# Palletising station with a collaborative arm

**Who and why**
- Small packing halls stack cartons by hand at the end of the line. They need a fixed station whose six-axis collaborative arm fills one pallet while a person changes the other.
- We build packing machines and sell about 100 stations a year from our catalogue.

**The work**
- Cartons up to 500 x 400 x 210 mm and 15 kg arrive singly on a conveyor behind the station, their tops about 950 mm above the floor
- Two pallets, 1000 x 1200 x 150 mm, one on each side
- Stacks up to 1.8 m above the floor, pallet included
- At least 7 cartons a minute
- Arm rating: 20 kg at the tool flange, gripper included; 1763 mm from shoulder pitch axis to tool axis

**Space and handling**
- Pallets no more than 1000 mm apart; station no longer than 1600 mm
- Under 500 kg; moved by a hand pallet truck (forks 540 mm over all, 160 mm wide, 85 mm high when lowered)
- Top of the screen no higher than 1250 mm
- Whatever locates the pallets takes a 2000 N push and an 800 N step

**Connections and surroundings**
- 230 V single phase, 16 A, 3 kW; air at 6 bar
- Tool flange to ISO 9409-1-50-4-M6
- Dusty hall up to 40 °C, concrete floor

**Safety**
- Safety functions to PL d
- 250 mm/s when a person is near where the arm works; standstill within its reach there

**Cost and making**
- Works cost at most €25,000
- The arm is our own product: our fitters must be able to replace any drive part
- Tooling must pay back on 100 stations a year
- Our deburring tumbler takes pieces up to 300 mm long

---

## What the arm has to reach and carry

1. **The far carton sets the geometry.** With the pallets 890 mm apart, the farthest carton centre is 1328 mm from the base axis. After the sideways offsets and the 158 mm wrist offset, the wrist pitch axis stands 1156 mm out. At the bottom layer it is also 744 mm below the shoulder, so the links must span √(1156² + 744²) = 1375 mm.

2. **The fast swing sets the grip.** At 180°/s and 1.33 m, with friction of 0.5, a carton needs 15 × (9.81 + π² × 1.33 / 0.5) = 541 N of suction.

3. **An emergency stop sets the anchoring.** I estimate 2400 N m of tipping at the arm's worst stop. The weight rights about 420 × 9.81 × 0.345 = 1420 N m. The station must be anchored before it runs.

## One column between two pallets

4. **Arm on a fixed column.** A gantry would span 2890 mm over both pallets and carry cartons above 1.8 m, with posts where trucks need to pass. A lifting column would add a seventh drive. With the shoulder at 1340 mm, the pad still rises to about 2217 mm over the far carton, so no lift is needed.

5. **The column carries the arm; the cabinet does not.** A 200 x 200 x 8 steel tube stands inside a cabinet of 2 mm sheet. If the sheet carried the arm, each stop would work its door and seams. The roof laps over the column on a foam ring. A separate cabinet would take more floor.

6. **A low, welded base.** A 12 mm deck lies on four 80 x 160 x 5 box beams between 8 mm skirts. Notches in the skirts take the truck's forks. Without help from the weight, tipping sideways pulls 2400 / 0.69 / 2 = 1740 N on a foot rated for 5 kN upward.

7. **Pallet stops held at both ends.** Each is a ribbed 8 mm plate, 700 mm long, screwed to the skirt and to an anchored foot. Held at the skirt alone, it would put an 800 N step at its tip on a 700 mm lever.

## Six joints from three sizes

8. **Links of 930 and 675 mm.** Together with the wrist offset they give 1763 mm. Equal links would lengthen the elbow's lever by 127 mm and add 25 N m from the payload alone. The elbow already needs about 270 of its 281 N m.

9. **Hollow strain wave drives in cartridges.** Planetary gearheads with solid shafts would leave no way for cables through the axis. Each cartridge holds motor, gear, brake and encoders, and slides out of its housing. Two large, one medium and three small joints share one layout, which serves cost and repair.

10. **The base joint uses the shoulder's motor with an 80:1 gear.** It turns at 180°/s against the shoulder's 120°/s, without a fourth motor size.

| Axis | Demand | Rated / peak, N m | Brake at the joint |
|---|---|---|---|
| J1 base | payload alone, stopped in 0.6 s: 20 × 1.774² × 3.14 / 0.6 = 329 N m | 507 / 730 | 12 × 81 = 972 |
| J2 shoulder | about 720 N m stretched out, of which payload 20 × 9.81 × 1.763 = 346 | 800 / 1070 | 12 × 121 = 1452 |
| J3 elbow | about 270 N m | 281 / 459 | 5 × 121 = 605 |
| J4 wrist pitch | at rest 20 × 9.81 × 0.158 = 31 N m; carton in the fastest swing 15 × (13.1 × 0.342 − 9.81 × 0.158) = 44 N m | 64 / 107 | 1.2 × 101 = 121 |
| J5 wrist roll | none at rest; stopping a swing, 15 × 1.33 × 5.24 × 0.342 = 36 N m | 64 / 107 | 121 |
| J6 tool | turns a carton of 15 × (0.5² + 0.4²) / 12 = 0.51 kg m² | 64 / 107 | 121 |

11. **Structure between the joints.** The 6061 tubes are 130 x 5 and 102 x 3. When a brake bites, their bored seats, away from the pin holes, see 1452 / 53.8 = 27 MPa and 605 / 19.0 = 32 MPa, before the bonded ends take a share. Three times that at the pin holes, 96 MPa, is still under the alloy's yield of 240. Crossed roller bearings in the gears carry the tilt. Twelve M8 screws at 20 kN hold J1 by friction: 12 × 20,000 × 0.15 × 0.07 = 2520 N m, against 972 from its brake.

12. **Seams that open from outside.** A spigot, a diamond pin and radial screws under a rubber band join the modules. The pin fixes the angle, so a joint goes back in the same position.

## Holding a carton

13. **One foam pad, not single cups.** Thirty-four holes of 36 mm at −35 kPa hold 34 × 1018 × 0.035 = 1211 N, or 2.2 times the need. Each has a 1 mm orifice, so a small carton does not lose all the vacuum.

14. **A 68 mm stem below the flange.** The ejector stands 105 mm high on the gripper and passes under the wrist. The stem leaves 38 mm above it; without the stem they would collide.

## Power, air and stopping

15. **48 V through the hollow shafts.** Two 10 mm² cores and a bus cable run from board to board as far as the elbow, and a lighter cable serves the wrist. Each joint has its drive board under its cap. Nylon liners keep turning shafts off the cables. They have no room for the air hose, which runs outside in 16 mm conduit with slack at the joints.

16. **Limited current.** The joints share 50 A: 50 × 48 = 2400 W. With 120 W for controls, this leaves 480 W of the 3 kW for logic, brakes and losses.

17. **Stop under power, then brake.** A bought PL d safety controller watches the ramp. The brakes then close, and contactors open the motor supply. The vacuum stays on.

## How the pieces are made

- **Joint housings and knuckle:** A356, sand cast and milled. The largest family is 300 a year, too few to repay die-casting tools; milling from solid would waste most of the block.
- **Cases, flanges, caps, link ends:** 6061, turned, with bores that must agree cut in one chucking where possible.
- **Rotor and hollow shafts:** 42CrMo4, turned, hardened at the seal tracks and ground.
- **Base and column:** S235 plate and box section, sawn or laser cut, then welded. The arm's seat is faced after welding.
- **Cabinet:** DC01 sheet, laser cut, bent and powder coated.
- **Edges:** foot pads (90 mm long) and stop feet (153 mm) fit the 300 mm tumbler; larger plates that hands meet get a chamfer pass.
- **Cable guides:** sintered PA12, which needs no mould.
- **Gripper body:** milled from 6061 plate.
- **Bought:** motors, gears, bearings, brakes, encoders, seals, electrics, air devices, levelling feet and anchors.

## Assembly and service

1. Weld and coat the base; fit feet and stops. Bolt on the column.
2. Bolt the electrical plate to deck and column, then lower the cabinet over both. Hang the door.
3. Build each cartridge on the bench, slide it into its housing, then add output flange, cable guide, board and cap.
4. Bolt J1 to the column: six screws from above, two from below through the open cabinet back.
5. Add J2, upper arm, knuckle, J3, forearm and wrist, connecting the cables at each joint while its cap is off.
6. Close the back; fit tool flange, stem, gripper and conduit.
7. Level, anchor, calibrate and test every stop.

For service, a cap with three screws opens a board. To change a drive, the arm is parted at a seam (for J1, at the column). Board, cable guide, encoder cup and encoder rings come off at the rear, then output flange, hollow shaft and output seal at the front, and the rest of the cartridge is unscrewed and drawn out.

## Check against the brief

- **15 kg carton:** grip met by calculation, 1211 N against 541 N. With a gripper of about 4.5 kg the load is 19.5 kg, too near 20 to settle on an estimate: the gripper must be weighed, and lightened if it passes 5 kg.
- **20 kg at 1763 mm:** reach met. Torque not shown yet: with the tool plumb, on estimated masses, J2 has 10% in hand and J3 only 4%, so the arm must be weighed. If J3 falls short, it needs a lighter forearm or a stronger gear and motor.
- **1.8 m stack:** height met, 2217 mm at the far carton against 1800 + 210 = 2010 mm; collision-free paths to be tested.
- **7 cartons a minute:** to be tested.
- **Infeed:** the pick place is within reach, √(771² + 154²) = 786 mm from the shoulder axis with links that span 1605; to be tested with the conveyor.
- **Pallet spacing and length:** met, 890 mm of 1000, and 1386 mm of 1600 over the feet.
- **Mass:** met by estimate, 420 kg of 500; to be weighed.
- **Pallet truck:** fit met, balance missed. The notches clear lowered forks by 48 mm, but more of the weight lies on the rear fork. Off centre, the station could tip with the truck: the arm must be folded forward, and both notches must move rearward until the forks share the weight equally. With the arm folded, the balance is then to be tested. How far the notches move has to be worked out; the inner beams carry the column and must stay, which leaves 60 mm, and the sensor leads beside them must be led clear of the forks. How the arm gets into that fold must be worked out too, since the safety controller keeps it out of the console's space.
- **Screen:** met, top below 1120 mm against 1250.
- **Pallet stops:** estimated at 95 MPa under the push; both loads to be tested.
- **Supply:** current is limited to suit 3 kW; the mains draw is to be tested. Air: the ejector is made for 6 bar; the pressure lost in regulator, valve and hose has to be worked out.
- **Tool flange:** met, four M6 on a 50 mm circle, 31.5 mm pilot, 6 mm pin, 63 mm face.
- **PL d, 250 mm/s, standstill and pallet changes:** parts chosen for it; scanners are set up on site and the whole function must be validated.
- **40 °C and dust:** gaskets and filters fitted; the cabinet's inside temperature has to be worked out against its devices' limits. The boards' regulators may reach about 110 °C; their rating must be checked for that, and the heat is to be tested.
- **In-house repair:** met for boards, brakes, encoders and whole cartridges; missed for bonded stators, magnet rings, wave generators, hollow shafts and bearings, which change with the piece that holds them. A question to the buyer: magnet ring and wave generator lock the rotor shaft into the motor case, so may these two, with the end shield and all that is bonded to them, count as one spare, the encoder cup with its bearing as another, and the output flange with its hollow shaft as a third? If not, these seats need screws or clamps, and the joints grow.
- **€25,000 and tooling:** not costed; works cost, and the payback of patterns and core boxes on 100 stations a year, must be worked out before release. Shared joint sizes, stock sections, sand castings and the fixed column serve it.

**What stays open:** there are no hard stops, so travel depends on the controller; the safety controller's limits for each joint must be validated. A carton sinks about 6 mm when mains power fails. That can pinch a hand, so the brakes must also close, while the motors still hold, whenever the arm stands still for someone within its reach; each restart then takes a little longer. A brake biting at speed loads every gear beyond its repeated peak; J2's stays within its momentary rating, 1452 of 2000 N m. Behind a broken gear no brake holds the arm, so the supplier must confirm that rating for the other five; a gear that falls short needs a weaker brake. J4's lever for 20 kg is 64 / (20 × 9.81) = 0.326 m. At the worst tilt the load's centre must lie within √(0.326² − 0.158²) − 0.132 = 0.15 m of the flange, less the wrist's own share, so cartons travel plumb. The gears' tilt ratings need the supplier's confirmation.

The model that follows has neither the shifted notches, nor the sensor leads' new path, nor the brakes' closing for someone within reach yet. I will not release it until all three are in, the arm's way into the fold is worked out, the momentary ratings are confirmed, the spares are settled, and works cost and the tooling's payback are worked out.

design.py (build123d, millimetres) builds the pieces and their assembly, and ends with product, the parts list, where each made piece names the folder of its shop programs. Its other words: bodies: what moves as one, the first standing still; joins: how the copies of a body hold; joints: a tree, each at 0 in the pose drawn; after: joints that move first; holds_by: the pair that keeps a setting, or hand, or load; stops: copies that meet at the end of a range; couples: gears, screws, belts and cables; cables: drawn only; order: each copy with the way it comes from, and how far; show: about six seconds of the product at work; beside: lies by the product; yearly: how many are made in a year; spec: the ratings, loads, sizes and flows of such a product; drives: what moves each axis; tools: tool points with their payload; unit: two parts of one bought reducer or screw. Part 1 of 5:

FILE: design.py
"""Palletizing station: a six-axis collaborative arm (20 kg, 1763 mm) on a control cabinet between two pallets."""

from collections import defaultdict
from dataclasses import dataclass, replace
from functools import cache
from math import acos, atan2, copysign, cos, degrees, hypot, radians, sin, tan

from build123d import *


# ---------------------------------------------------------------- standard parts
PITCH = {3: 0.5, 4: 0.7, 5: 0.8, 6: 1, 8: 1.25, 10: 1.5, 12: 1.75, 16: 2, 20: 1.5, 22: 1.5, 25: 1.5}  # from M20 on they are fine
CLEARANCE = {3: 3.4, 4: 4.5, 5: 5.5, 6: 6.6, 8: 9, 10: 11, 12: 13.5, 16: 18}
CAP_HEAD = {3: 5.5, 4: 7, 5: 8.5, 6: 10, 8: 13, 10: 16, 12: 18}  # ISO 4762
COUNTERBORE = {3: 6.5, 4: 8, 5: 10, 6: 11, 8: 15}
HEX_KEY = {3: 2.5, 4: 3, 5: 4, 6: 5, 8: 6, 10: 8, 12: 10}
SUNK_HEAD, SUNK_KEY = 2.24, {3: 2, 4: 2.5, 5: 3, 6: 4}  # ISO 10642: head across, in diameters; its keys
CLINCH_NUT = {4: (5.4, 7.9, 2), 5: (6.4, 8.7, 2), 6: (8.7, 11, 4)}  # shank, body, height
BEARINGS = {6802: (15, 24, 5), 6804: (20, 32, 7), 6805: (25, 37, 7), 6807: (35, 47, 7), 6809: (45, 58, 7)}
LEAD_IN = 0.5
PLAY = 0.04  # comes off pilots and bonded seats
TRUE = 0.02  # comes off what centres the wave generator in its gear: H6 on h6
SEAM_PLAY = 0.06  # comes off a seam's spigot, so that the screws draw the socket onto it
SLIP = 0.12  # comes off a gear, which slides into its casting
GRIP = 0.012  # bearing seats: k5 on a shaft
RING_GRIP = 0.03  # under an encoder ring's steel hub: p6 in H7
DIAMOND_GRIP = 0.02  # on a diamond pin's shank, which is pressed to the floor of its hole: s6 in H7
PANEL_HOLE = 22.5  # IEC 60947-5-1 control devices
EDGE_BREAK = 0.3  # of the cut edges that a hand meets

# ---------------------------------------------------------------- base
BASE_WIDTH, BASE_FRONT, BASE_TOP = 880, -780, 265
BASE_REAR = 520
DECK_T, SKIRT_T = 12, 8
BEAM_W, BEAM_H, BEAM_WALL, BEAM_CORNER = 80, 160, 5, 10
BEAM_LENGTH = BASE_WIDTH - 2 * SKIRT_T
BEAM_Y = (BASE_FRONT + BEAM_W / 2, -200, 200, BASE_REAR - BEAM_W / 2)  # the inner two carry the column
BASE_BOTTOM = BASE_TOP - DECK_T - BEAM_H
FORK_Y, FORK_W, FORK_H = (-400, 0), 200, 40  # openings for a hand truck; they end below a pallet's top
FOOT_X, FOOT_M, FOOT_D, FOOT_LENGTH = 345, 16, 70, 130
ANCHOR_AT, ANCHOR_M, ANCHOR_DEPTH, ANCHOR_LUG_D, ANCHOR_LUG_T = 65, 12, 70, 36, 8  # each foot's lug reaches out from under the base
PAD_L, PAD_W, PAD_T = 90, 50, 15
DECK_CABLE, CABLE_HOLE, GROMMET_BORE = (40, -230 - BEAM_W), 25, 18
CLIP_W, CLIP_EYE, CLIP_RISE, CLIP_PAIR = 25, 11, 9, 4.4  # two leads in one clip lie so far apart
STOP_Y, STOP_Z, STOP_LENGTH, STOP_LEG, STOP_H, STOP_T, STOP_BEND = 422, 123, 700, 98, 60, 8, 12  # pallet stops, past the pallet's middle
STOP_M, RIB_T, RIB_AT, RIB_TIP, RIB_LAND = 10, 5, 22, 12, 6  # two ribs brace each stop
RIB_CLAMP_HOLES = [(x, 15) for x in (100, 500)]  # hold a rib down while its edges are broken
STOP_SCREWS, SENSOR_AT, SENSOR_M, SENSOR_BACK = (56, 82), 65, 12, 2  # the sensor is set back from the stop's face
STOP_FOOT_W, STOP_FOOT_LEG, STOP_FOOT_SLOT = 120, 75, 20  # an anchored angle under each stop's tip; its slots follow the levelling feet
STOP_ANCHOR_AT, STOP_ANCHORS_APART = 48, 80
POST_AT, POST_D, POST_WALL, POST_H = (292, -620), 100, 3, 475
POST_DISC_T, POST_PCD, LAMP_D, LAMP_H, LAMP_M = 8, 54, 80, 16, 20

# ---------------------------------------------------------------- column
COLUMN_W, COLUMN_WALL, COLUMN_CORNER, COLUMN_PLATE_T = 200, 8, 16, 20
COLUMN_FOOT_W, COLUMN_TOP_W, COLUMN_BORE = 320, 310, 60
COLUMN_FACING, COLUMN_SKIM, COLUMN_CLAMPS = (186, 320), 1.5, 280  # the ring that is faced after welding; the holes that hold the plate meanwhile
COLUMN_SCREWS = [(x * a, y * b) for a, b in ((140, 70), (70, 140)) for x in (-1, 1) for y in (-1, 1)]
COLUMN_CABLE_Z, COLUMN_EARTH = 260, (30, 480)
STAY_Z, STAY_H, STAY_T, STAY_LEG, STAY_SCREWS, STAY_SCREW_X = 620, 60, 5, 58, (-70, -30), 142  # from the column to the mounting plate
GUSSET_W, GUSSET_H, GUSSET_T = 50, 140, 8

# ---------------------------------------------------------------- cabinet: heights from the deck
CABINET_W, CABINET_H, CABINET_FRONT, CABINET_REAR = 400, 855, -740, 210
CONSOLE_LOW, CONSOLE_BACK, CONSOLE_RADIUS = 740, -520, 20
SHEET_T, BEND_R = 2, 2
ROOF_HOLE, ROOF_GASKET, ROOF_GASKET_T, ROOF_GAP = 278, (282, 306), 5, 3.5  # the roof laps over the column's top, on a foam ring
COLUMN_H = CABINET_H - SHEET_T - ROOF_GAP
COLUMN_LENGTH = COLUMN_H + COLUMN_SKIM - 2 * COLUMN_PLATE_T
FLOOR_FLANGE, FLOOR_SCREW_IN, FLOOR_SCREW_Y = 34, 21, (-670, -290, 130)
BACK_FLANGE, BACK_SCREW_IN, BACK_SCREW_Z = 30, 18, (60, 310, 560, 810)
SCREEN_W, SCREEN_H, SCREEN_BEZEL, SCREEN_LAP, SCREEN_DEPTH = 340, 200, 6, 12, 40
GLASS_W, GLASS_H, GLASS_T = 296, 160, 1.5
SCREEN_CLAMP_Y, GLASS_ROOM, GLASS_SINK = 50, 1.5, 2
STOP_BUTTON_Z, ISOLATOR_Z = 690, 607
NAME_PLATE_AT, NAME_PLATE_W, NAME_PLATE_H, NAME_PLATE_T, NAME_PLATE_IN = (-20, 742), 300, 195, 1, 12
CONDUIT_AT, CONDUIT_D, GLAND_M = (85, -178), 16, 25
DOOR_AT, DOOR_W, DOOR_H, DOOR_GAP, DOOR_FLANGE = (-420, 385), 476, 596, 3, 16  # service door
HINGE_Z, HINGE_L, HINGE_LEAF, HINGE_T, HINGE_RISE, HINGE_HOLE = 200, 50, 25, 5, 8, 16
LATCH_IN, LATCH_DEPTH, LATCH_PLAY, CAM_T, CAM_REACH, CAM_RAMP = 45, 22, 0.1, 3, 38, (4.5, 2)
DOOR_LAP, DOOR_STOP_ROOM, DOOR_GASKET_T, DOOR_GASKET_W = 16, 2, 5, 14  # the door's rim sinks 1.5 into the gasket
BUTTONS = {"reset": ("Button", (-703, 620)), "brake release": ("Button", (-703, 550)), "enabling switch": ("Enabling", (-703, 480))}  # on the left side, by the console
LINE_X, GUARD_X, LINE_Z, CARTON_SENSOR_Z, LINE_M = -109, -145, (520, 552, 584), 616, 16  # in the back panel
LINE_SOCKETS = [(piece, (x, z)) for x, column in ((LINE_X, ("Line socket", "Network socket", "Safety socket")), (GUARD_X, ("Zone socket", "Zone socket", "Reset socket")))
                for piece, z in zip(column, LINE_Z)]
FILTER_W, FILTER_CUT, FILTER_HOLES, FILTER_T = 170, 125, 148, 14
DOOR_FILTER_AT, FAN_AT = (0, -160), (0, 700)
INLET_AT, INLET_CUT, INLET_HOLES = (-120, 250), 44, 52
REGULATOR_AT, VALVE_AT, AIR_HOLES, AIR_FITTING, AIR_PORTS = (100, 230), (120, 450), 44, 10, ((0, 25, 15), (0, -25, 9))

# ---------------------------------------------------------------- mounting plate
PLATE_AT, PLATE_W, PLATE_H, PLATE_T, PLATE_FLANGE = (118, -430), 460, 680, 3, 42
PLATE_SCREWS, PLATE_SCREW_IN = (-170, 40, 170), 27
EAR_W, EAR_T = 18, 2
PLATE_UNITS = {  # middle, size, distance between the two screws of a mounting ear
    "Power supply": ((0, 135), (278, 178, 64), 88),
    "Controller": ((-60, 365), (245, 160, 70), 120),
    "Shunt regulator": ((150, 365), (70, 160, 60), 120),
}
PLATE_EARTH, BACK_EARTH, SIDE_EARTHS, DOOR_EARTH = (-205, 480), (-120, 380), ((-120, 330), (100, 320)), (190, -55)
EARTH_M, EARTH_LENGTH, WASHER_T, LUG_T, LUG_LENGTH, LUG_BARREL = 5, 12, 1, 0.8, 18, 5
UPPER_LANE, LOWER_LANE, SUPPLY_LANE, FRONT_LANE = 655, 482, 255, 150  # where wires run across the mounting plate, and in front of its devices
MAINS_Z, MAINS_CLIPS, HOSE_Z, REAR_CLIP_X = 720, (-20, -260, -500), 700, 300  # the mains lead passes over the door
RAIL_Y, RAIL_LENGTH, RAIL_SCREWS = 570, 420, (-198, 198)
RAIL_W, RAIL_H, RAIL_BACK, RAIL_T = 35, 7.5, 27, 1  # EN 60715 top-hat rail
RAIL_UNITS = [  # piece, middle, size
    ("Breaker", 190, (36, 84, 72)),
    ("Contactor", 148, (45, 78, 86)),
    ("Contactor", 102, (45, 78, 86)),
    ("Fuse block", 70, (16, 72, 58)),
    ("Control supply", 40, (40, 100, 110)),
    ("Safety relay", 8, (22.5, 100, 112)),
    ("Safety controller", -38, (67.5, 100, 112)),
    ("Trunk breaker", -82, (18, 84, 72)),
    ("Terminal block", -140, (96, 60, 48)),
]

# ---------------------------------------------------------------- arm
ARM_Z = BASE_TOP + COLUMN_H
SHOULDER_HEIGHT, UPPER_ARM, FOREARM = 226, 930, 675
AZIMUTH, UPPER_ARM_RISE, FOREARM_RISE = -10, 53, -85
COLLAR_T, COLLAR_GAP = 3, 1
SEAM_GAP = COLLAR_T + COLLAR_GAP
BAND_T, HEAD_SINK = 1, 0.5
PAYLOAD = 20


@dataclass(frozen=True)
class Seam:
    """A spigot in a socket, clocked by a diamond pin in its face and held by radial countersunk screws under a rubber band"""

    name: str
    neck: float
    spigot: float
    depth: float
    screw: int
    screw_length: float
    count: int
    dowel: int

    @property
    def dowel_at(self):
        return (self.neck + self.spigot) / 4

    @property
    def angles(self):
        return [(k + 0.5) * 360 / self.count for k in range(self.count)]

    @property
    def thread_depth(self):
        return self.screw_length + HEAD_SINK - (self.neck - self.spigot) / 2 + 1.5


SHOULDER_SEAM = Seam("Shoulder", 184, 168, 20, 6, 20, 12, 4)
ELBOW_SEAM = Seam("Elbow", 168, 152, 20, 6, 20, 12, 4)
ARM_SEAM = Seam("Arm", 136, 120, 20, 6, 20, 8, 4)
WRIST_SEAM = Seam("Wrist", 102, 88, 16, 4, 12, 8, 3)
FOREARM_SEAM = replace(WRIST_SEAM, screw=5, screw_length=16, count=12)  # bears all of J3's torque, under the same band


@dataclass(frozen=True)
class Gear:
    """A hat-type strain wave gear with its crossed roller bearing, to catalogue sizes"""

    name: str
    size: int
    ratio: int
    rated: float
    peak: float
    d: float
    length: float
    pcd: float
    spline_d: float
    spline_length: float
    spline_pcd: float
    flex_d: float
    case_screws: tuple  # count, thread, length
    flange_screws: tuple
    grams: tuple
    stagger: float = 0  # of the flange's screws, in pitches, so that their counterbores lie between the seam's radial threads

    register = property(lambda g: g.spline_d + 8)  # in the flexspline's rear face
    screw = property(lambda g: g.case_screws[1])
    flange_screw = property(lambda g: g.flange_screws[1])
    case_angles = property(lambda g: spaced(g.case_screws[0]))
    flange_pitch = property(lambda g: 360 / g.flange_screws[0])
    flange_angles = property(lambda g: spaced(g.flange_screws[0], g.stagger * g.flange_pitch))


@dataclass(frozen=True)
class Board:
    """A board: a square with round corners on four standoffs"""

    name: str
    width: float
    d: float
    hole: float
    pcd: float
    mouth: float  # from the axis to the sockets that face out
    inner_mouth: float
    lead_x: float = 0  # brake and encoder sockets, to each side
    trunk: tuple = ()  # the trunk's power sockets: wide, long, high; their single-pole plugs pass the liners
    socket: tuple = ()  # the motor's
    pin_hole: float = 0
    pin_pitch: float = 0
    pin_back: float = 0  # from the mouth to the power pins
    heat_pad: tuple = ()


SMALL_BOARD = Board("Small", 72, 86, 22, 51, 31, 15, 10, (10.5, 11, 5.5), (14, 11, 7), 1.6, 5, 4.5, (12, 16, 8))
LARGE_BOARD = Board("Large", 116, 128, 40, 80, 54, 28, 16, (15, 16, 8), (22, 16, 11), 2.8, 7.2, 11, (24, 24, 3))
TOOL_BOARD = Board("Tool", 70, 78, 12, 68, 26, 15)
BOARD_T, STANDOFF_H, STANDOFF_AF, STANDOFF_STUD, BOARD_HOLE = 1.6, 8, 5.5, 5, 3.2
LEAD_SOCKET, BUS_SOCKET = (9, 6, 4), (7, 6, 4)
HEAT_BLOCK, HEAT_BLOCK_AT, HEAT_SCREWS = (28, 46, 5), -44, [(-38, y) for y in (-17, 17)]  # under the large boards' power stage


@dataclass(frozen=True)
class Trunk:
    """A kind of trunk cable, whose strands are tied side by side on a saddle"""

    name: str
    d: float
    row: tuple  # from and to, across the saddle

    bend = property(lambda t: BEND * t.d)
    width = property(lambda t: t.row[1] - t.row[0])


BEND = 3.05  # a cable's least radius, in diameters
HEAVY, LIGHT = Trunk("Trunk", 5.5, (-6.5, 10)), Trunk("Wrist", 4.5, (-2.5, 2.5))  # two cores of 10 mm2 and the bus cable; one cable for the wrist
BUS_D, BUS_BESIDE, BUS_BEHIND = 3, 8.2, (2.5, -4.3)  # the bus cable lies beside the cores, and behind them in a liner
SUPPLY_CORE = 9  # 16 mm2 in the cabinet


@dataclass(frozen=True)
class Size:
    """One size of joint. z runs from the output face (0) toward the cap; the side branch points along +x."""

    name: str
    barrel: float
    length: float
    cap: float
    branch_at: float
    branch_out: float
    blend: float
    out: Seam
    side: Seam
    gear: Gear  # from here on the inside
    board: Board
    wall: float
    stock: float  # left on the casting for machining
    rim: float
    ledge: float  # the ring that the gear is screwed to
    seal: tuple  # output seal: bore, outside, width
    web: float
    dowel: float
    flange_t: float
    case_d: float
    screw: int  # end shield, brake and cap
    case_screws: int
    stator_d: float
    stack: float
    winding: float
    rotor_d: float
    rotor_bore: float
    bearing: int
    shaft_bore: float
    brake_d: float
    brake_length: float
    cup_wall: float
    skirt: float  # of the output flange, on which the seal runs
    tube_bearing: int
    tube_d: float
    tube_bore: float
    tube_seal: tuple  # in the wave generator, on the hollow shaft: outside, width
    motor_nm: float
    brake_nm: float
    grams: tuple  # stator, rotor, brake
    liner: float  # the cable guide's bore
    trunk: Trunk  # in the hollow shaft
    onward: Trunk  # in the branch
    phases: float  # the motor lead's diameter

    mouth = property(lambda j: j.barrel - 2 * NOSE)
    rim_bore = property(lambda j: j.barrel - 2 * j.rim)
    ledge_bore = property(lambda j: j.case_d + 3)
    case_pcd = property(lambda j: (j.case_d + j.stator_d) / 2)
    cap_pcd = property(lambda j: j.barrel - j.rim - 0.5)
    brake_pcd = property(lambda j: j.brake_d - 2 * j.screw - 1)
    shaft_d = property(lambda j: BEARINGS[j.bearing][0])
    tube_seat = property(lambda j: BEARINGS[j.tube_bearing][0])
    ring_bore = property(lambda j: (j.tube_seat + j.tube_d) / 2)  # the output encoder's
    cup_bore = property(lambda j: j.brake_d + 4)
    cup_end = property(lambda j: BEARINGS[j.tube_bearing][2] + 2)
    head_d = property(lambda j: j.brake_pcd - 2)
    head_pcd = property(lambda j: BEARINGS[j.tube_bearing][1] + 11)
    lane = property(lambda j: (j.case_d + j.barrel) / 4 - 2.5)  # radius at which cables pass the motor
    notch = property(lambda j: j.phases + 2 + j.phases % 2)  # the motor's lead lies in it, inside the case's diameter
    notch_at = property(lambda j: j.cup_bore / 2 + j.cup_wall + j.notch / 2 + 0.5)
    has_heat_block = property(lambda j: j.board.heat_pad[2] < STANDOFF_H)
    z_rotor = property(lambda j: 1 + j.tube_seal[1])
    z_ledge = property(lambda j: j.gear.length + j.flange_t)
    z_floor = property(lambda j: j.gear.length + BEARINGS[j.bearing][2])
    z_stack = property(lambda j: j.z_floor + 2 + j.winding)
    z_case = property(lambda j: j.z_stack + j.stack + j.winding + 3)
    z_shield = property(lambda j: j.z_case + SHIELD_T)
    z_brake = property(lambda j: j.z_shield + j.brake_length)
    z_head = property(lambda j: j.z_brake + RINGS_H + HEAD_T)
    z_cup = property(lambda j: j.z_head + j.cup_end)
    z_board = property(lambda j: j.z_cup + STANDOFF_H)
    z_trunk = property(lambda j: j.z_board + BOARD_T + TRUNK_RISE)
    trunk_at = property(lambda j: j.liner / 2 - TRUNK_OFF_WALL)  # its y in the liner


NOSE, NOSE_LENGTH, RIM_LENGTH = 3, 12, 9
CORE_RADIUS = 2.5
HUB_LENGTH, SHIELD_T, PILOT, CUP_FLANGE, CASE_SCREW_LENGTH = 8, 10, 2, 3, 20
INPUT_SEAL, SPRING_H, FLAT_DEPTH, RINGS_H, HEAD_T, TUBE_NOSE = (7, 4), 1.5, 0.8, 8, 6, 8
CAP_WALL, CAP_SPIGOT, CAP_PLAY, CAP_SEAT, CAP_CROWN = 2, 6, 0.1, 4, 2
O_RING, GROOVE_AT, GROOVE_W = 1.8, 2.8, 2.4  # the cord is squeezed by a sixth
PRY_D, PRY_H, PRY_DEPTH, PRY_ANGLES = 25, 1.5, 4, (90, 270)  # notches under a cap's rim
MARK_D, MARK_DEPTH, MARK_Z = 1.5, 1, 13  # zero marks on housing and collar
REGISTER_H, TRACK_UNDER, SEAL_LEAD = 2, 0.1, 2  # the motor's spigot in the gear; a seal's hardened and ground track, and the cone before it
DIAMOND_SHANK, DIAMOND_HEAD = 6, 3  # where a pilot centres two pieces, a diamond pin clocks them; it is relieved toward the axis
DIAMOND_LAND, DIAMOND_WAIST = 0.8, 0.7  # its two lands' width; its head across the relief, in diameters
SEAL_SINK = 0.5  # of the output seal in its housing; its lip then lies 2 or more short of the track's end
CAP_ANGLES, BRAKE_ANGLES, STANDOFF_ANGLES, HEAD_ANGLES = (60, 180, 300), (90, 210, 330), (45, 135, 225, 315), (0, 180)
BRAKE_LEAD, ENCODER_LEAD, LEAD_D, LEAD_HOLE = 257, 283, 2, 11  # angles at which the leads leave the cup; the holes pass their plugs
LINER_GAP, LINER_NOSE, LINER_MOUTH, TRUNK_OFF_WALL = 0.5, 2, 1.5, 6.7  # the cable guide's liner stands clear of the hollow shaft, and beyond its ends
GUIDE_T, GUIDE_RELIEF, GUIDE_LAP, GUIDE_ARM_T, GUIDE_EAR, GUIDE_ANGLES = 4, 2, 1.5, 3, 8, (30, 150, 270)
TRUNK_RISE, SADDLE_H, SADDLE_WEB, TAB_T, TAB_DROP = 4, 10, 1.8, 4.5, 11  # one saddle leads to the board's inner socket, and a tab down the lane
TIE_W, TIE_T, TIE_PLAY, TIE_ANGLE, TIE_DROP = 2.5, 1, 0.5, 60, 7

LARGE = Size(
    "Large", barrel=216, length=216, cap=20, branch_at=108, branch_out=134, blend=5, out=SHOULDER_SEAM, side=SHOULDER_SEAM,
    gear=Gear("Large", 45, 120, 800, 1070, 190, 58, 180, 155, 24, 140, 114, (18, 6, 55), (12, 8, 25), (3100, 3200, 900)), board=LARGE_BOARD,
    wall=6, stock=3, rim=9, ledge=16, seal=(170, 195, 12), web=12, dowel=6, flange_t=8, case_d=148, screw=4, case_screws=6,
    stator_d=132, stack=38, winding=8, rotor_d=80, rotor_bore=58, bearing=6809, shaft_bore=33, brake_d=105, brake_length=27,
    cup_wall=3, skirt=13.5, tube_bearing=6805, tube_d=27, tube_bore=22, tube_seal=(47, 6), motor_nm=8.5, brake_nm=12, grams=(2500, 750, 1200),
    liner=16, trunk=HEAVY, onward=HEAVY, phases=8)
MEDIUM = Size(
    "Medium", barrel=176, length=172, cap=22, branch_at=103, branch_out=114, blend=9, out=ELBOW_SEAM, side=FOREARM_SEAM,
    gear=Gear("Medium", 32, 120, 281, 459, 142, 44, 132, 110, 18, 100, 82, (12, 5, 45), (16, 5, 20), (1350, 1300, 400)), board=LARGE_BOARD,
    wall=6, stock=3, rim=12, ledge=14, seal=(125, 150, 10), web=10, dowel=5, flange_t=7, case_d=116, screw=4, case_screws=6,
    stator_d=100, stack=30, winding=7, rotor_d=60, rotor_bore=44, bearing=6807, shaft_bore=25, brake_d=85, brake_length=22,
    cup_wall=3, skirt=11.5, tube_bearing=6804, tube_d=22, tube_bore=17, tube_seal=(35, 5), motor_nm=3, brake_nm=5, grams=(1000, 280, 620),
    liner=14, trunk=HEAVY, onward=LIGHT, phases=5)
SMALL = Size(
    "Small", barrel=114, length=136, cap=15, branch_at=78, branch_out=76, blend=3, out=WRIST_SEAM, side=WRIST_SEAM,
    gear=Gear("Small", 20, 100, 64, 107, 90, 30, 84, 70, 11, 62, 52, (12, 3, 30), (16, 3, 14), (390, 380, 110), stagger=0.5), board=SMALL_BOARD,
    wall=5, stock=2, rim=9, ledge=9, seal=(80, 95, 5), web=8, dowel=3, flange_t=5, case_d=75, screw=3, case_screws=4,
    stator_d=62, stack=22, winding=5, rotor_d=38, rotor_bore=30, bearing=6805, shaft_bore=18, brake_d=52, brake_length=14,
    cup_wall=2.5, skirt=7, tube_bearing=6802, tube_d=16, tube_bore=13, tube_seal=(24, 4), motor_nm=0.85, brake_nm=1.2, grams=(290, 70, 150),
    liner=10, trunk=LIGHT, onward=LIGHT, phases=4)
SIZES = (LARGE, MEDIUM, SMALL)
BASE_GEAR = replace(LARGE.gear, name="Base", ratio=80, rated=507, peak=730)  # J1 turns half as fast again as J2, on the same motor

ARM_FOOT_D, ARM_FOOT_T, ARM_FOOT_PCD, ARM_FOOT_BORE, ARM_FOOT_DOWEL = 272, 18, 250, 188, 8  # a socket 25 across passes J1 on its way to the screws
ARM_FOOT_DOWEL_ANGLES, ARM_FOOT_SLOT = (45, 225), 10  # a hole takes the first dowel, and a slot that points at it the second
ARM_FOOT_NECK, ARM_FOOT_GAP = 208, 0.3
ARM_FOOT_WEB, ARM_FOOT_HOLE, ARM_FOOT_SCREW = 13, 116, 50  # J1's flange stands on the web, and its gear's screws go through both
ARM_FOOT_H = SHOULDER_HEIGHT - LARGE.branch_at - SEAM_GAP - ARM_FOOT_GAP
ARM_FOOT_SEAT = ARM_FOOT_H + ARM_FOOT_GAP - SHOULDER_SEAM.depth
KNUCKLE_D, KNUCKLE_AT, KNUCKLE_OUT, KNUCKLE_BLEND = 180, 100, 160, 9
KNUCKLE_WALL, KNUCKLE_STOCK = 7, 3
UPPER_TUBE_D, FOREARM_TUBE_D = 130, WRIST_SEAM.neck
UPPER_TUBE_WALL, FOREARM_TUBE_WALL, END_WALL = 5, 3, 10
TUBE_PILOT, TUBE_SEAT, TUBE_PLAY, PILOT_WALL = 45, 1, 0.2, 4  # a bonded lap, in a seat bored so much over the tube's bore
TUBE_PIN, TUBE_PIN_LENGTH, TUBE_PIN_AT, TUBE_PIN_ANGLES = 6, 10, 22, (45, 135, 225, 315)  # they clock each end
TUBE_PIN_MOUTH = TUBE_PIN + 2 * EDGE_BREAK
ROOT_LENGTH, ROOT_LAND, END_LENGTH = 80, 32, 32
UPPER_TUBE_LENGTH = UPPER_ARM - LARGE.branch_out - KNUCKLE_OUT - ROOT_LENGTH - END_LENGTH
FOREARM_TUBE_LENGTH = FOREARM - MEDIUM.branch_out - SMALL.branch_out - 2 * END_LENGTH
STRAP_W, STRAP_T, STRAP_RISE = 28, 2.5, 26
WRIST_LOOP, WRIST_LOOP_RUN, WRIST_LOOP_ANGLE = 55, 50, -60  # the conduit's slack: its radius, its level run, and the way it stands out

# ---------------------------------------------------------------- tool flange (ISO 9409-1-50-4-M6) and gripper
TOOL_FLANGE_H, TOOL_FACE_D, TOOL_FACE_H, TOOL_FLOOR = 50, 63, 6, 16
TOOL_PCD, TOOL_PILOT, TOOL_PILOT_DEPTH, TOOL_DOWEL, TOOL_ANGLES = 50, 31.5, 6, 6, (45, 135, 225, 315)
TOOL_SOCKET_Z, TOOL_SOCKET_ANGLE, TOOL_SOCKET_M = 25, 180, 12  # its thread passes the lead's plug
STEM_D, STEM_BORE, STEM_H, STEM_TOP, STEM_FLANGE_D, STEM_FLANGE_T, STEM_PCD = 70, 62, 68, 8, 104, 10, 88
STEM_PILOT, STEM_DOWEL_ANGLE = 3, 22.5  # the gripper goes on one way only
GRIPPER_L, GRIPPER_W, GRIPPER_T, GRIPPER_CORNER = 400, 280, 18, 15
GRIPPER_RIM, GRIPPER_POCKET, GRIPPER_ISLAND, GRIPPER_SEAT, GRIPPER_THREAD = 16, 14, 112, 7, 9.5
PORT_LENGTH, PORT_LAND, PORT_BOSS, PROP_X, PROP_D, POCKET_CORNER = 9, 20, 22, 132, 24, 9
GASKET_T, SUCTION_T, FOAM_T, ORIFICE_D, FOAM_HOLE = 1, 3, 15, 1, 36  # the orifices keep the vacuum when a small carton leaves half of them open
SUCTION_GRID = (8, 5, 46, 50)  # columns, rows and their distances
EJECTOR_AT, EJECTOR_D, EJECTOR_H, EJECTOR_M = (-105, -95), 56, 105, 20
ELBOW_D, ELBOW_REACH = 24, 30  # the ejector's swivel inlet lets the conduit leave level, 40 under the wrist's housings
SWITCH_AT, SWITCH_SIZE, SWITCH_M = (-168, -108), (54, 54, 62), 10
RELEASE_AT, RELEASE_SIZE, RELEASE_M = (-115, 50), (70, 60, 55), 10
GRIPPER_PORTS = ((EJECTOR_AT, EJECTOR_M, 1.5), (SWITCH_AT, SWITCH_M, 1), (RELEASE_AT, RELEASE_M, 1))  # place, thread, pitch
GRIPPER_SCREWS = [(x * (GRIPPER_L - GRIPPER_RIM) / 2 * a, y * (GRIPPER_W - GRIPPER_RIM) / 2 * b)
                  for a, b in ((0.3, 1), (0.9, 1), (1, 0.4)) for x in (-1, 1) for y in (-1, 1)]

# ---------------------------------------------------------------- what it works on
PALLET, PALLET_DECK, PALLET_RUNNER, PALLET_LEG, PALLET_GAP = (1000, 1200, 150), 36, 24, (125, 155), 5
CARTON, CARTON_GAP, CARTON_WALL = (500, 400, 210), 4, 5

ON_BASE = (Align.CENTER, Align.CENTER, Align.MIN)
UNDER_TOP = (Align.CENTER, Align.CENTER, Align.MAX)


# ================================================================ sketches and features that many pieces share
def polar(r, angle, z=0.0):
    return Vector(r * cos(radians(angle)), r * sin(radians(angle)), z)


def spaced(count, first=0.0):
    return [first + k * 360 / count for k in range(count)]


def circle_of(pcd, angles, z=0.0):
    return [polar(pcd / 2, a, z) for a in angles]


def lifted(points, z):
    return [(p[0], p[1], z) for p in map(tuple, points)]


def corners_of(width, height, middle=(0, 0)):
    return [(middle[0] + x * width / 2, middle[1] + y * height / 2) for x in (-1, 1) for y in (-1, 1)]


def outline(corners, plane=Plane.XY):
    """A face through corners (x, y); a third number breaks that corner: + a chamfer, - a radius."""
    with BuildSketch(plane) as face:
        Polygon(*[c[:2] for c in corners], align=None)
        for x, y, size in (c for c in corners if len(c) > 2):
            corner = face.vertices().sort_by_distance((x, y, 0))[0]
            chamfer(corner, size) if size > 0 else fillet(corner, -size)
    return face.sketch


def section(*corners):
    """The half section of a round piece, from corners (diameter, z) or (diameter, z, edge)."""
    return outline([(c[0] / 2, *c[1:]) for c in corners], Plane.XZ)


def ring_section(bore, d, z0, z1, edge=0.0):
    broken = (edge,) if edge else ()
    return section((bore, z0), (d, z0, *broken), (d, z1, *broken), (bore, z1))


def flange_section(origin, out, up, t, leg, radius=None):
    """A bend at a sheet's edge, of radius t unless one is given, and the leg that follows it."""
    plane, inner = Plane(origin=origin, x_dir=out, z_dir=Vector(out).cross(Vector(up))), radius or t
    outer = inner + t
    with BuildSketch(plane) as face:
        with Locations((0, outer)):
            Circle(outer)
            Circle(inner, mode=Mode.SUBTRACT)
        Rectangle(outer, outer, align=Align.MIN, mode=Mode.INTERSECT)
        with Locations((inner, outer)):
            Rectangle(t, leg - outer, align=Align.MIN)
    return face.sketch


def holes(places, d, depth, way=(0, 0, -1)):
    """Holes from these places on the surface, drilled along way."""
    with Locations(*[Plane(origin=p, z_dir=way) for p in places]):
        Cylinder(d / 2, depth, align=ON_BASE, mode=Mode.SUBTRACT)


def core_depth(m, thread):
    return thread + 3 * PITCH[m]


def blind_threads(places, m, thread, way=(0, 0, -1)):
    holes(places, m, thread, way)
    holes(places, m - PITCH[m], core_depth(m, thread), way)


def radials(seam, d, face):
    """Where a seam's screws pierce the diameter d, and their outward ways; the z of the face plane points into the socket."""
    return [(face.from_local_coords(polar(d / 2, a, seam.depth / 2)), face.x_dir.rotate(Axis((0, 0, 0), face.z_dir), a)) for a in seam.angles]


def countersink_d(seam):
    return round(SUNK_HEAD * seam.screw + 2 * HEAD_SINK, 2)


def socket_holes(seam, face):
    with Locations(*[Plane(origin=p, z_dir=out) for p, out in radials(seam, seam.neck, face)]):
        CounterSinkHole(CLEARANCE[seam.screw] / 2, countersink_d(seam) / 2, (seam.neck - seam.spigot) / 2 + 4, counter_sink_angle=90)
    holes([seam_dowel(seam, face)], seam.dowel, DIAMOND_SHANK, face.z_dir)


def spigot_threads(seam, face):
    for place, out in radials(seam, seam.spigot, face):
        blind_threads([place], seam.screw, seam.thread_depth, -out)


def seam_dowel(seam, face, deep=0.0):
    """Where a seam's dowel stands, so deep in the socket's wall."""
    return face.from_local_coords((seam.dowel_at, 0, deep))


def lead_notch(j, centre, z0, z1):
    """A notch in the rim, on the side away from the branch."""
    with BuildSketch(Plane.XY.offset(z0)) as notch:
        SlotCenterPoint((-j.case_d / 2, 0), (-centre, 0), j.notch)
    extrude(notch.sketch, amount=z1 - z0, mode=Mode.SUBTRACT)


def socket_section(seam):
    """What is bored out for a spigot."""
    d = seam.spigot
    return section((0, 0), (d + 2 * LEAD_IN, 0), (d, LEAD_IN), (d, seam.depth + 1), (0, seam.depth + 1))


# ================================================================ standard parts
def hex_recess(m, top, depth, key):
    with BuildSketch(Plane.XY.offset(top)) as recess:
        RegularPolygon(key / 2, 6, major_radius=False)
    extrude(recess.sketch, amount=-depth, mode=Mode.SUBTRACT)


def shank(m, length, top=0.0):
    return [(m, top), (m, -length, min(0.12 * m, 0.6)), (0, -length)]


def make_cap_screw(m, length):
    with BuildPart() as screw:
        revolve(section((0, m), (CAP_HEAD[m], m, 0.1 * m), (CAP_HEAD[m], 0), *shank(m, length)), Axis.Z)
        hex_recess(m, m, 0.55 * m, HEX_KEY[m])
    return screw.part


def make_sunk_screw(m, length):
    with BuildPart() as screw:
        revolve(section((0, 0), (SUNK_HEAD * m, 0), *shank(m, length, -(SUNK_HEAD - 1) * m / 2)), Axis.Z)
        hex_recess(m, 0, 0.44 * m, SUNK_KEY[m])
    return screw.part


def make_button_screw(m, length):
    with BuildPart() as screw:
        revolve(section((0, 0.55 * m), (0.8 * m, 0.55 * m), (1.7 * m, 0.22 * m), (1.9 * m, 0.08 * m), (1.9 * m, 0), *shank(m, length)), Axis.Z)
        hex_recess(m, 0.55 * m, 0.33 * m, 0.6 * m)
    return screw.part


def make_nut(m, across, height):
    with BuildPart() as nut:
        with BuildSketch():
            RegularPolygon(across / 2, 6, major_radius=False)
            Circle(m / 2, mode=Mode.SUBTRACT)
        extrude(amount=height)
    return nut.part


def make_clinch_nut(m):
    neck, body, height = CLINCH_NUT[m]
    with BuildPart() as nut:
        revolve(section((m, -0.9), (neck, -0.9), (neck, 0), (body, 0), (body, height), (m, height)), Axis.Z)
    return nut.part


def make_dowel(d, length):
    with BuildPart() as pin:
        revolve(ring_section(0, d, 0, length, 0.1 * d), Axis.Z)
    return pin.part


def make_diamond_pin(d):
    """The round shank points to -z. The head bears on two lands along y, and is relieved along x."""
    with BuildPart() as pin:
        revolve(section((0, -DIAMOND_SHANK), (d + DIAMOND_GRIP, -DIAMOND_SHANK, LEAD_IN), (d + DIAMOND_GRIP, 0),
                        (d - PLAY, 0), (d - PLAY, DIAMOND_HEAD, LEAD_IN), (0, DIAMOND_HEAD)), Axis.Z)
        flank = [(DIAMOND_LAND / 2, -d / 2), (DIAMOND_WAIST * d / 2, 0), (DIAMOND_LAND / 2, d / 2)]
        with BuildSketch():
            Circle(d)
            Polygon(*flank, *((-x, -y) for x, y in flank), align=None, mode=Mode.SUBTRACT)
        extrude(amount=DIAMOND_HEAD, mode=Mode.SUBTRACT)
    return pin.part


def make_bearing_ring(number, outer):
    """Balls and seals are drawn with the outer ring"""
    bore, d, width = BEARINGS[number]
    race = bore + 0.32 * (d - bore)
    with BuildPart() as ring:
        revolve(ring_section(race + 0.3, d, 0, width, 0.3) if outer else ring_section(bore, race, 0, width), Axis.Z)
    return ring.part


def make_shaft_seal(bore, d, width):
    lip = bore + 0.3 * (d - bore)
    with BuildPart() as seal:
        revolve(section((bore, 0), (d, 0, 0.3), (d, width), (d - 2, width), (d - 2, 1.2), (lip, 1.2), (lip, 0.7 * width), (bore, 0.7 * width)), Axis.Z)
    return seal.part


def make_o_ring(bore, cord):
    with BuildPart() as ring:
        Torus((bore + cord) / 2, cord / 2)
    return ring.part


def make_lead_grommet():
    bore, neck = LEAD_D + 0.3, LEAD_HOLE + 0.1
    with BuildPart() as grommet:
        revolve(section((bore, -3), (neck, -3, 0.3), (neck, 0), (neck + 1.5, 0), (neck + 1.5, 1, 0.3), (bore, 1)), Axis.Z)
    return grommet.part


def make_cable_grommet():
    neck = CABLE_HOLE + 0.5
    with BuildPart() as grommet:
        revolve(section((GROMMET_BORE, -COLUMN_WALL), (neck, -COLUMN_WALL, 1), (neck, 0), (neck + 7, 0), (neck + 7, 3, 1), (GROMMET_BORE, 3, 1)), Axis.Z)
    return grommet.part


def make_cable_clip():
    """The cable runs along x. The eye snaps open, and is drawn as a closed ring"""
    with BuildPart() as clip:
        Box(CLIP_W, CLIP_W, 2.5, align=ON_BASE)
        with BuildSketch(Plane.YZ):
            with Locations((0, CLIP_RISE)):
                Circle(CLIP_EYE / 2 + 2)
                Circle(CLIP_EYE / 2, mode=Mode.SUBTRACT)
        extrude(amount=4, both=True)
    return clip.part


def make_earth_stud():
    with BuildPart() as stud:
        revolve(section((0, 0), (EARTH_M, 0), (EARTH_M, EARTH_LENGTH, 0.6), (0, EARTH_LENGTH)), Axis.Z)
    return stud.part


def make_serrated_washer():
    with BuildPart() as washer:
        revolve(ring_section(EARTH_M + 0.3, 2 * EARTH_M, 0, WASHER_T), Axis.Z)
        with PolarLocations(EARTH_M, 10):
            Box(2, 1, WASHER_T, align=ON_BASE, mode=Mode.SUBTRACT)
    return washer.part


def make_earth_lug():
    with BuildPart() as lug:
        with BuildSketch():
            Circle(EARTH_M)
            Rectangle(LUG_LENGTH, LUG_BARREL - 1, align=(Align.MIN, Align.CENTER))
            Circle((EARTH_M + 0.3) / 2, mode=Mode.SUBTRACT)
        extrude(amount=LUG_T)
        with Locations(Plane.YZ.offset(LUG_LENGTH)):
            with Locations((0, LUG_BARREL / 2 + 0.1)):
                Cylinder(LUG_BARREL / 2, LUG_LENGTH / 2, align=UNDER_TOP)
    return lug.part


def make_standoff():
    with BuildPart() as standoff:
        with BuildSketch():
            RegularPolygon(STANDOFF_AF / 2, 6, major_radius=False)
        extrude(amount=STANDOFF_H)
        Cylinder(1.5, STANDOFF_STUD, align=UNDER_TOP)
        holes([(0, 0, STANDOFF_H)], 3, 6)
    return standoff.part


# ================================================================ joint: made pieces
def branch_face(out, at):
    return Plane(origin=(out, 0, at), x_dir=(0, 0, 1), z_dir=(-1, 0, 0))


def blend_branch(part, out, radius):
    """Rounds the saddle in which a branch meets its barrel."""
    saddle = [e for e in part.edges() if e.geom_type == GeomType.BSPLINE and 0 < e.center().X < out]
    fillet(saddle, radius)


@cache
def housing_skin(j):
    with BuildPart() as skin:
        revolve(Rot(0, 0, 180) * section((0, 0), (j.mouth, 0), (j.barrel, NOSE_LENGTH / 2, -NOSE_LENGTH), (j.barrel, j.length), (0, j.length)), Axis.Z)
        with Locations(branch_face(j.branch_out, j.branch_at)):
            Cylinder(j.side.neck / 2, j.branch_out, align=ON_BASE)
        blend_branch(skin, j.branch_out, j.blend)
    return skin.part


@cache
def housing_room(j, past=0.0):
    """What the sand core leaves open; past: how far it runs on beyond the three faces."""
    room, front, ledge, rim = j.barrel - 2 * j.wall, j.gear.d - 2 * j.stock, j.ledge_bore - 2 * j.stock, j.rim_bore - 2 * j.stock
    behind, z_rim = j.z_ledge + j.ledge, j.length - RIM_LENGTH
    branch = branch_face(j.branch_out + past, j.branch_at) * Cylinder(j.side.spigot / 2 - j.stock, j.branch_out + past, align=ON_BASE)
    with BuildPart() as core:
        add(branch)
        Cylinder(room / 2 + 4, j.length, rotation=(0, 0, 180), align=ON_BASE, mode=Mode.SUBTRACT)
        fillet(core.edges().filter_by(GeomType.BSPLINE), CORE_RADIUS)
        add(split(branch, Plane.XY.offset(behind + 4), mode=Mode.PRIVATE))  # the branch breaks through above the ledge only
        revolve(section((0, -past), (front, -past), (front, j.z_ledge - j.stock - 0.5, -1), (ledge, j.z_ledge - j.stock), (ledge, behind, -1),
                        (room, behind + 1, -3), (room, z_rim - 4, -3), (rim, z_rim, -1), (rim, j.length + past), (0, j.length + past)), Axis.Z)
    return core.part


def housing_bores(j):
    """The machined steps from the output face in: (diameter, depth)."""
    return [(j.seal[1], j.seal[2] + SEAL_SINK), (j.gear.d + 2, j.gear.spline_length), (j.gear.d, j.z_ledge), (j.ledge_bore, j.z_ledge + j.ledge + 1)]


def make_housing(j):
    face = branch_face(j.branch_out, j.branch_at)
    with BuildPart() as housing:
        add(housing_skin(j))
        add(housing_room(j), mode=Mode.SUBTRACT)
        for d, depth in housing_bores(j):
            Cylinder(d / 2, depth, align=ON_BASE, mode=Mode.SUBTRACT)
        Cone(j.seal[1] / 2 + LEAD_IN, j.seal[1] / 2, LEAD_IN, align=ON_BASE, mode=Mode.SUBTRACT)
        revolve(section((0, j.length), (j.rim_bore + 2 * LEAD_IN, j.length), (j.rim_bore, j.length - LEAD_IN),
                        (j.rim_bore, j.length - RIM_LENGTH - 4), (0, j.length - RIM_LENGTH - 4)), Axis.Z, mode=Mode.SUBTRACT)
        revolve(face * socket_section(j.side), Axis(face.origin, face.z_dir), mode=Mode.SUBTRACT)
        socket_holes(j.side, face)
        holes(circle_of(j.gear.pcd, j.gear.case_angles, j.z_ledge), j.gear.screw, j.ledge + 5, (0, 0, 1))
        blind_threads(circle_of(j.cap_pcd, CAP_ANGLES, j.length), j.screw, 2 * j.screw + 1)
        holes([(-j.barrel / 2, 0, MARK_Z)], MARK_D, MARK_DEPTH, (1, 0, 0))
    return housing.part


def o_ring_bore(j):
    return j.rim_bore - 3


def cap_section(j):
    spigot, inside, flat = j.rim_bore - CAP_PLAY, j.rim_bore - 7, j.barrel // 3
    return section((0, j.cap), (flat, j.cap, -j.barrel), (j.barrel, j.cap - CAP_CROWN, -j.cap / 2), (j.barrel, 0, 0.3), (spigot, 0), (spigot, -CAP_SPIGOT, LEAD_IN),
                   (inside, -CAP_SPIGOT, 0.3), (inside, j.cap - CAP_CROWN - CAP_WALL, -4), (flat, j.cap - CAP_WALL), (0, j.cap - CAP_WALL))


def cap_counterbore(j):
    return CAP_HEAD[j.screw] + 0.5


def make_cap(j):
    with BuildPart() as cap:
        revolve(cap_section(j), Axis.Z)
        revolve(ring_section(o_ring_bore(j), j.rim_bore, -GROOVE_AT - GROOVE_W / 2, -GROOVE_AT + GROOVE_W / 2), Axis.Z, mode=Mode.SUBTRACT)
        holes(circle_of(j.cap_pcd, CAP_ANGLES), CLEARANCE[j.screw], j.cap, (0, 0, 1))
        holes(circle_of(j.cap_pcd, CAP_ANGLES, CAP_SEAT), cap_counterbore(j), j.cap, (0, 0, 1))
        holes(circle_of(j.barrel + PRY_D - 2 * PRY_DEPTH, PRY_ANGLES), PRY_D, PRY_H, (0, 0, 1))
    return cap.part


def output_flange_section(j):
    nose, dish = -SEAM_GAP - j.out.depth, j.gear.spline_pcd - COUNTERBORE[j.gear.flange_screw] - 6
    spigot = j.out.spigot - SEAM_PLAY
    return section((j.tube_seat, 0, LEAD_IN), (j.gear.spline_d, 0), (j.gear.spline_d, j.skirt, LEAD_IN), (j.seal[0], j.skirt, 1), (j.seal[0], -COLLAR_GAP),
                   (j.mouth, -COLLAR_GAP, LEAD_IN), (j.mouth, -SEAM_GAP, LEAD_IN), (spigot, -SEAM_GAP), (spigot, nose, 1), (dish, nose, LEAD_IN),
                   (dish, -TUBE_NOSE, -3), (j.tube_seat, -TUBE_NOSE, LEAD_IN))


OUTPUT_FACE = Plane(origin=(0, 0, -SEAM_GAP), x_dir=(1, 0, 0), z_dir=(0, 0, -1))
DOWEL_DEPTH = 5


def dowel_place(j, z=0.0):
    return polar(j.gear.spline_pcd / 2, j.gear.flange_angles[0] + j.gear.flange_pitch / 2, z)


def collar_mark(j):
    return Vector(-j.mouth / 2, 0, -COLLAR_GAP - COLLAR_T / 2)


def make_output_flange(j):
    with BuildPart() as flange:
        revolve(output_flange_section(j), Axis.Z)
        screws = circle_of(j.gear.spline_pcd, j.gear.flange_angles, -j.web)
        holes(screws, CLEARANCE[j.gear.flange_screw], j.web, (0, 0, 1))
        holes(screws, COUNTERBORE[j.gear.flange_screw], j.out.depth)
        holes([dowel_place(j)], j.dowel, DIAMOND_SHANK)
        spigot_threads(j.out, OUTPUT_FACE)
        holes([seam_dowel(j.out, OUTPUT_FACE)], j.out.dowel, COLLAR_T, (0, 0, 1))
        holes([collar_mark(j)], MARK_D, MARK_DEPTH, (1, 0, 0))
    return flange.part


def motor_case_section(j):
    """Its spigot centres it in the gear, and its flange stays clear of the housing's bore."""
    outside, front, seal = BEARINGS[j.bearing][1], j.gear.length - HUB_LENGTH, j.shaft_d + INPUT_SEAL[0]
    spigot, z_spigot, flange = j.gear.register - TRUE, j.gear.length - REGISTER_H, j.gear.d - 0.4
    return section((j.shaft_d + 2, front), (outside + 6, front, 1), (outside + 6, z_spigot), (spigot, z_spigot, 0.3), (spigot, j.gear.length), (flange, j.gear.length, LEAD_IN),
                   (flange, j.z_ledge, LEAD_IN), (j.case_d, j.z_ledge, -1), (j.case_d, j.z_case, LEAD_IN), (j.stator_d, j.z_case, LEAD_IN),
                   (j.stator_d, j.z_stack), (j.stator_d - 3, j.z_stack), (j.stator_d - 3, j.z_floor, -1), (outside + TRUE, j.z_floor, LEAD_IN),
                   (outside + TRUE, j.gear.length), (seal, j.gear.length, LEAD_IN), (seal, front + 2), (j.shaft_d + 2, front + 2))


def case_angles(j):
    return spaced(j.case_screws, 180 / j.case_screws)


CASE_THREAD = CASE_SCREW_LENGTH - CUP_FLANGE - SHIELD_T + 1.5


def make_motor_case(j):
    with BuildPart() as case:
        revolve(motor_case_section(j), Axis.Z)
        holes(circle_of(j.gear.pcd, j.gear.case_angles, j.z_ledge), CLEARANCE[j.gear.screw], j.flange_t)
        blind_threads(circle_of(j.case_pcd, case_angles(j), j.z_case), j.screw, CASE_THREAD)
        lead_notch(j, j.stator_d / 2 - 2, j.z_case - j.winding, j.z_case)
    return case.part


def end_shield_section(j):
    _, outside, width = BEARINGS[j.bearing]
    pilot, seat = j.stator_d - PLAY, j.z_case + width + SPRING_H
    return section((outside + PLAY, j.z_case - PILOT, LEAD_IN), (pilot, j.z_case - PILOT, LEAD_IN), (pilot, j.z_case), (j.case_d, j.z_case, LEAD_IN),
                   (j.case_d, j.z_shield, LEAD_IN), (j.cup_bore - PLAY, j.z_shield), (j.cup_bore - PLAY, j.z_shield + PILOT, LEAD_IN),
                   (j.brake_d, j.z_shield + PILOT, LEAD_IN), (j.brake_d, j.z_shield), (outside - 6, j.z_shield), (outside - 6, seat), (outside + PLAY, seat))


def make_end_shield(j):
    with BuildPart() as shield:
        revolve(end_shield_section(j), Axis.Z)
        holes(circle_of(j.case_pcd, case_angles(j), j.z_shield), CLEARANCE[j.screw], SHIELD_T)
        holes(circle_of(j.brake_pcd, BRAKE_ANGLES, j.z_shield), j.screw, SHIELD_T + PILOT)
        lead_notch(j, j.notch_at - j.cup_wall, j.z_case - PILOT, j.z_shield)
    return shield.part


def encoder_cup_section(j):
    _, outside, width = BEARINGS[j.tube_bearing]
    d, seat = j.cup_bore + 2 * j.cup_wall, outside + TRUE
    return section((j.cup_bore, j.z_shield, LEAD_IN), (j.case_d, j.z_shield, LEAD_IN), (j.case_d, j.z_shield + CUP_FLANGE, LEAD_IN), (d, j.z_shield + CUP_FLANGE),
                   (d, j.z_cup, LEAD_IN), (seat, j.z_cup, LEAD_IN), (seat, j.z_cup - width), (outside - 3, j.z_cup - width), (outside - 3, j.z_head),
                   (j.cup_bore, j.z_head))

def lead_exits(j):
    """Where the brake's and the encoder's lead come out of the cup's wall, and their outward ways."""
    return [(polar(j.cup_bore / 2 + j.cup_wall, a, z), polar(1, a)) for a, z in ((BRAKE_LEAD, j.z_brake - 4), (ENCODER_LEAD, j.z_head - HEAD_T))]


def make_encoder_cup(j):
    with BuildPart() as cup:
        revolve(encoder_cup_section(j), Axis.Z)
        holes(circle_of(j.case_pcd, case_angles(j), j.z_shield + CUP_FLANGE), CLEARANCE[j.screw], CUP_FLANGE)
        holes(circle_of(j.head_pcd, HEAD_ANGLES, j.z_cup), CLEARANCE[3], j.cup_end)
        holes(circle_of(j.board.pcd, STANDOFF_ANGLES, j.z_cup) + circle_of(j.head_pcd, GUIDE_ANGLES, j.z_cup), 3, j.cup_end)
        if j.has_heat_block:
            holes(lifted(HEAT_SCREWS, j.z_cup), 3, j.cup_end)
        lead_notch(j, j.notch_at, j.z_shield, j.z_shield + CUP_FLANGE)
        for place, out in lead_exits(j):
            holes([place], LEAD_HOLE, j.cup_wall + 2, -out)
    return cup.part


def rotor_seats(j):
    """What is ground: (diameter, from, to) under the wave generator, the input seal, both bearings and the encoder ring. The front bearing slides over the seal's track."""
    z_cam, z_seat = j.gear.spline_length + 1, j.gear.length - 1
    return ((j.shaft_d - 1 - TRUE, j.z_rotor, z_cam), (j.shaft_d - TRACK_UNDER, z_cam + SEAL_LEAD, z_seat), (j.shaft_d + GRIP, z_seat, j.z_floor),
            (j.shaft_d + GRIP, j.z_case, j.z_shield), (j.shaft_d - 3 + RING_GRIP, j.z_brake + 1, j.z_brake + 4))


def rotor_shaft_section(j, stock=0.0):
    """stock: left on the seats for grinding."""
    (cam, _, z_cam), (track, z_track, z_seat), (seat, _, _), _, (ring, z_ring, z_end) = ((d + 2 * stock, a, b) for d, a, b in rotor_seats(j))
    hub, shoulder, magnets = j.shaft_d - 1 - PLAY, j.shaft_d + 3.5, j.rotor_bore - PLAY
    return section((j.shaft_bore, j.z_rotor, 0.3), (cam, j.z_rotor, LEAD_IN), (cam, z_cam), (track, z_track), (track, z_seat), (seat, z_seat + LEAD_IN), (seat, j.z_floor),
                   (shoulder, j.z_floor), (shoulder, j.z_stack - 3), (j.rotor_bore + 3, j.z_stack - 3, 0.3), (j.rotor_bore + 3, j.z_stack, 0.3), (magnets, j.z_stack),
                   (magnets, j.z_stack + j.stack, LEAD_IN), (shoulder, j.z_stack + j.stack), (shoulder, j.z_case), (seat, j.z_case), (seat, j.z_shield, 0.3),
                   (hub, j.z_shield), (hub, z_ring, 0.3), (ring, z_ring), (ring, z_end, 0.3), (j.shaft_bore, z_end, 0.3))


def shaft_flats(j):
    """From and to along the axis: the flats that drive the wave generator and the brake disc."""
    return (1, j.gear.spline_length + 1), (j.z_shield, j.z_brake + 1)


def flat_x(j):
    return (j.shaft_d - 1) / 2 - FLAT_DEPTH


def make_rotor_shaft(j):
    with BuildPart() as shaft:
        revolve(rotor_shaft_section(j), Axis.Z)
        for start, end in shaft_flats(j):
            with Locations((flat_x(j), 0, start)):
                Box(2, j.shaft_d, end - start, align=(Align.MIN, Align.CENTER, Align.MIN), mode=Mode.SUBTRACT)
    return shaft.part


def hollow_seats(j):
    """What is ground: (diameter, from, to) under the tube seal, the encoder ring and the rear bearing."""
    return (j.tube_d - TRACK_UNDER, 0, j.z_rotor + 3), (j.ring_bore + RING_GRIP, j.z_brake + 4.5, j.z_head + 1.5), (j.tube_seat - TRUE, j.z_head + 2, j.z_cup + 1)


def hollow_shaft_section(j, stock=0.0):
    """A cone leads the seal's lip up from the ring's seat, whose end is the rear bearing's shoulder. stock: left on the seats for grinding; the track has the tube's own."""
    (track, _, z_track), (ring, z_ring, z_slide), (seat, z_seat, z_end) = hollow_seats(j)
    ring, seat, nose = ring + 2 * stock, seat + 2 * stock, j.tube_seat - PLAY
    body = [(j.tube_d, 0)] if stock else [(track, 0), (track, z_track), (j.tube_d, z_track)]
    return section((j.tube_bore, -TUBE_NOSE, 0.3), (nose, -TUBE_NOSE, 0.3), (nose, 0), *body, (j.tube_d, z_ring - SEAL_LEAD), (ring, z_ring),
                   (ring, z_slide), (seat, z_seat), (seat, z_end, 0.3), (j.tube_bore, z_end, 0.3))


def make_hollow_shaft(j):
    with BuildPart() as shaft:
        revolve(hollow_shaft_section(j), Axis.Z)
    return shaft.part


def bend_centre(j):
    """y and z of the centre round which the trunk bends from the liner to its socket."""
    return j.trunk_at + j.trunk.bend, j.z_trunk - j.trunk.bend


def tie_places(j):
    """Each tie's trunk, and its place on the saddle or the tab: x runs across the strands, y away from the face that they lie on."""
    out = Vector(0, -cos(radians(TIE_ANGLE)), sin(radians(TIE_ANGLE)))
    on_saddle = Vector(sum(j.trunk.row) / 2, *bend_centre(j)) + out * (j.trunk.bend - j.trunk.d / 2)
    on_tab = Vector(j.lane - j.onward.d / 2, sum(j.onward.row) / 2, j.z_cup - TIE_DROP)
    return (j.trunk, Plane(origin=on_saddle, x_dir=(1, 0, 0), z_dir=Vector(1, 0, 0).cross(out))), (j.onward, Plane(origin=on_tab, x_dir=(0, -1, 0), z_dir=(0, 0, 1)))


def make_cable_guide(j):
    """Lines the hollow shaft, so that nothing that turns touches the trunk. Its flange covers the rear bearing's outer ring, and two ties on it take the trunk's twist off the plugs."""
    outside, liner, front, top = BEARINGS[j.tube_bearing][1], j.tube_bore - 2 * LINER_GAP, -TUBE_NOSE - LINER_NOSE, j.z_cup + GUIDE_T
    relief, flange, z_relief = outside - 2 * GUIDE_LAP, outside + 2 * GUIDE_LAP, j.z_cup + GUIDE_RELIEF
    (y, z), face, z_arm = bend_centre(j), j.lane - j.onward.d / 2, j.z_cup + GUIDE_ARM_T
    with BuildPart() as guide:
        with BuildSketch(Plane.XY.offset(j.z_cup)):
            with PolarLocations(j.head_pcd / 4, len(GUIDE_ANGLES), GUIDE_ANGLES[0]):
                SlotCenterToCenter(j.head_pcd / 2, GUIDE_EAR)
            with Locations((j.head_pcd / 2, 0)):
                Circle(COUNTERBORE[3] / 2 + GUIDE_ARM_T)
        extrude(amount=GUIDE_ARM_T)
        extrude(outline([(0, j.z_cup), (face - TAB_T, j.z_cup, -1), (face - TAB_T, j.z_cup - TAB_DROP), (face, j.z_cup - TAB_DROP, -1), (face, z_arm, -6), (0, z_arm)],
                        Plane.XZ.offset(-j.onward.row[1])), amount=j.onward.width, dir=(0, -1, 0))
        holes([(0, 0, j.z_cup)], relief, GUIDE_T, (0, 0, 1))
        revolve(section((j.liner, front, -0.4), (liner, front, 0.3), (liner, z_relief), (relief, z_relief), (relief, j.z_cup), (flange, j.z_cup), (flange, top, LEAD_IN),
                        (j.liner, top, -LINER_MOUTH)), Axis.Z)
        with BuildSketch(Plane.YZ.offset(j.trunk.row[0])):
            with Locations((y, z)):
                Circle(j.trunk.bend - j.trunk.d / 2)
            with Locations((y - SADDLE_WEB, z_relief)):
                Rectangle(j.trunk.bend, SADDLE_H - GUIDE_RELIEF, align=(Align.MAX, Align.MIN), mode=Mode.INTERSECT)
        extrude(amount=j.trunk.width)
        holes([(0, 0, z_relief)], j.liner, SADDLE_H, (0, 0, 1))
        for trunk, place in tie_places(j):
            with Locations(place * Pos(0, -SADDLE_WEB)):
                Box(trunk.width, TIE_T + TIE_PLAY, TIE_W + TIE_PLAY, align=(Align.CENTER, Align.MAX, Align.CENTER), mode=Mode.SUBTRACT)
        holes(circle_of(j.head_pcd, GUIDE_ANGLES, z_arm), CLEARANCE[3], GUIDE_ARM_T)
        holes([(j.head_pcd / 2, 0, z_arm)], COUNTERBORE[3], GUIDE_ARM_T)  # for the read head's screw
    return guide.part
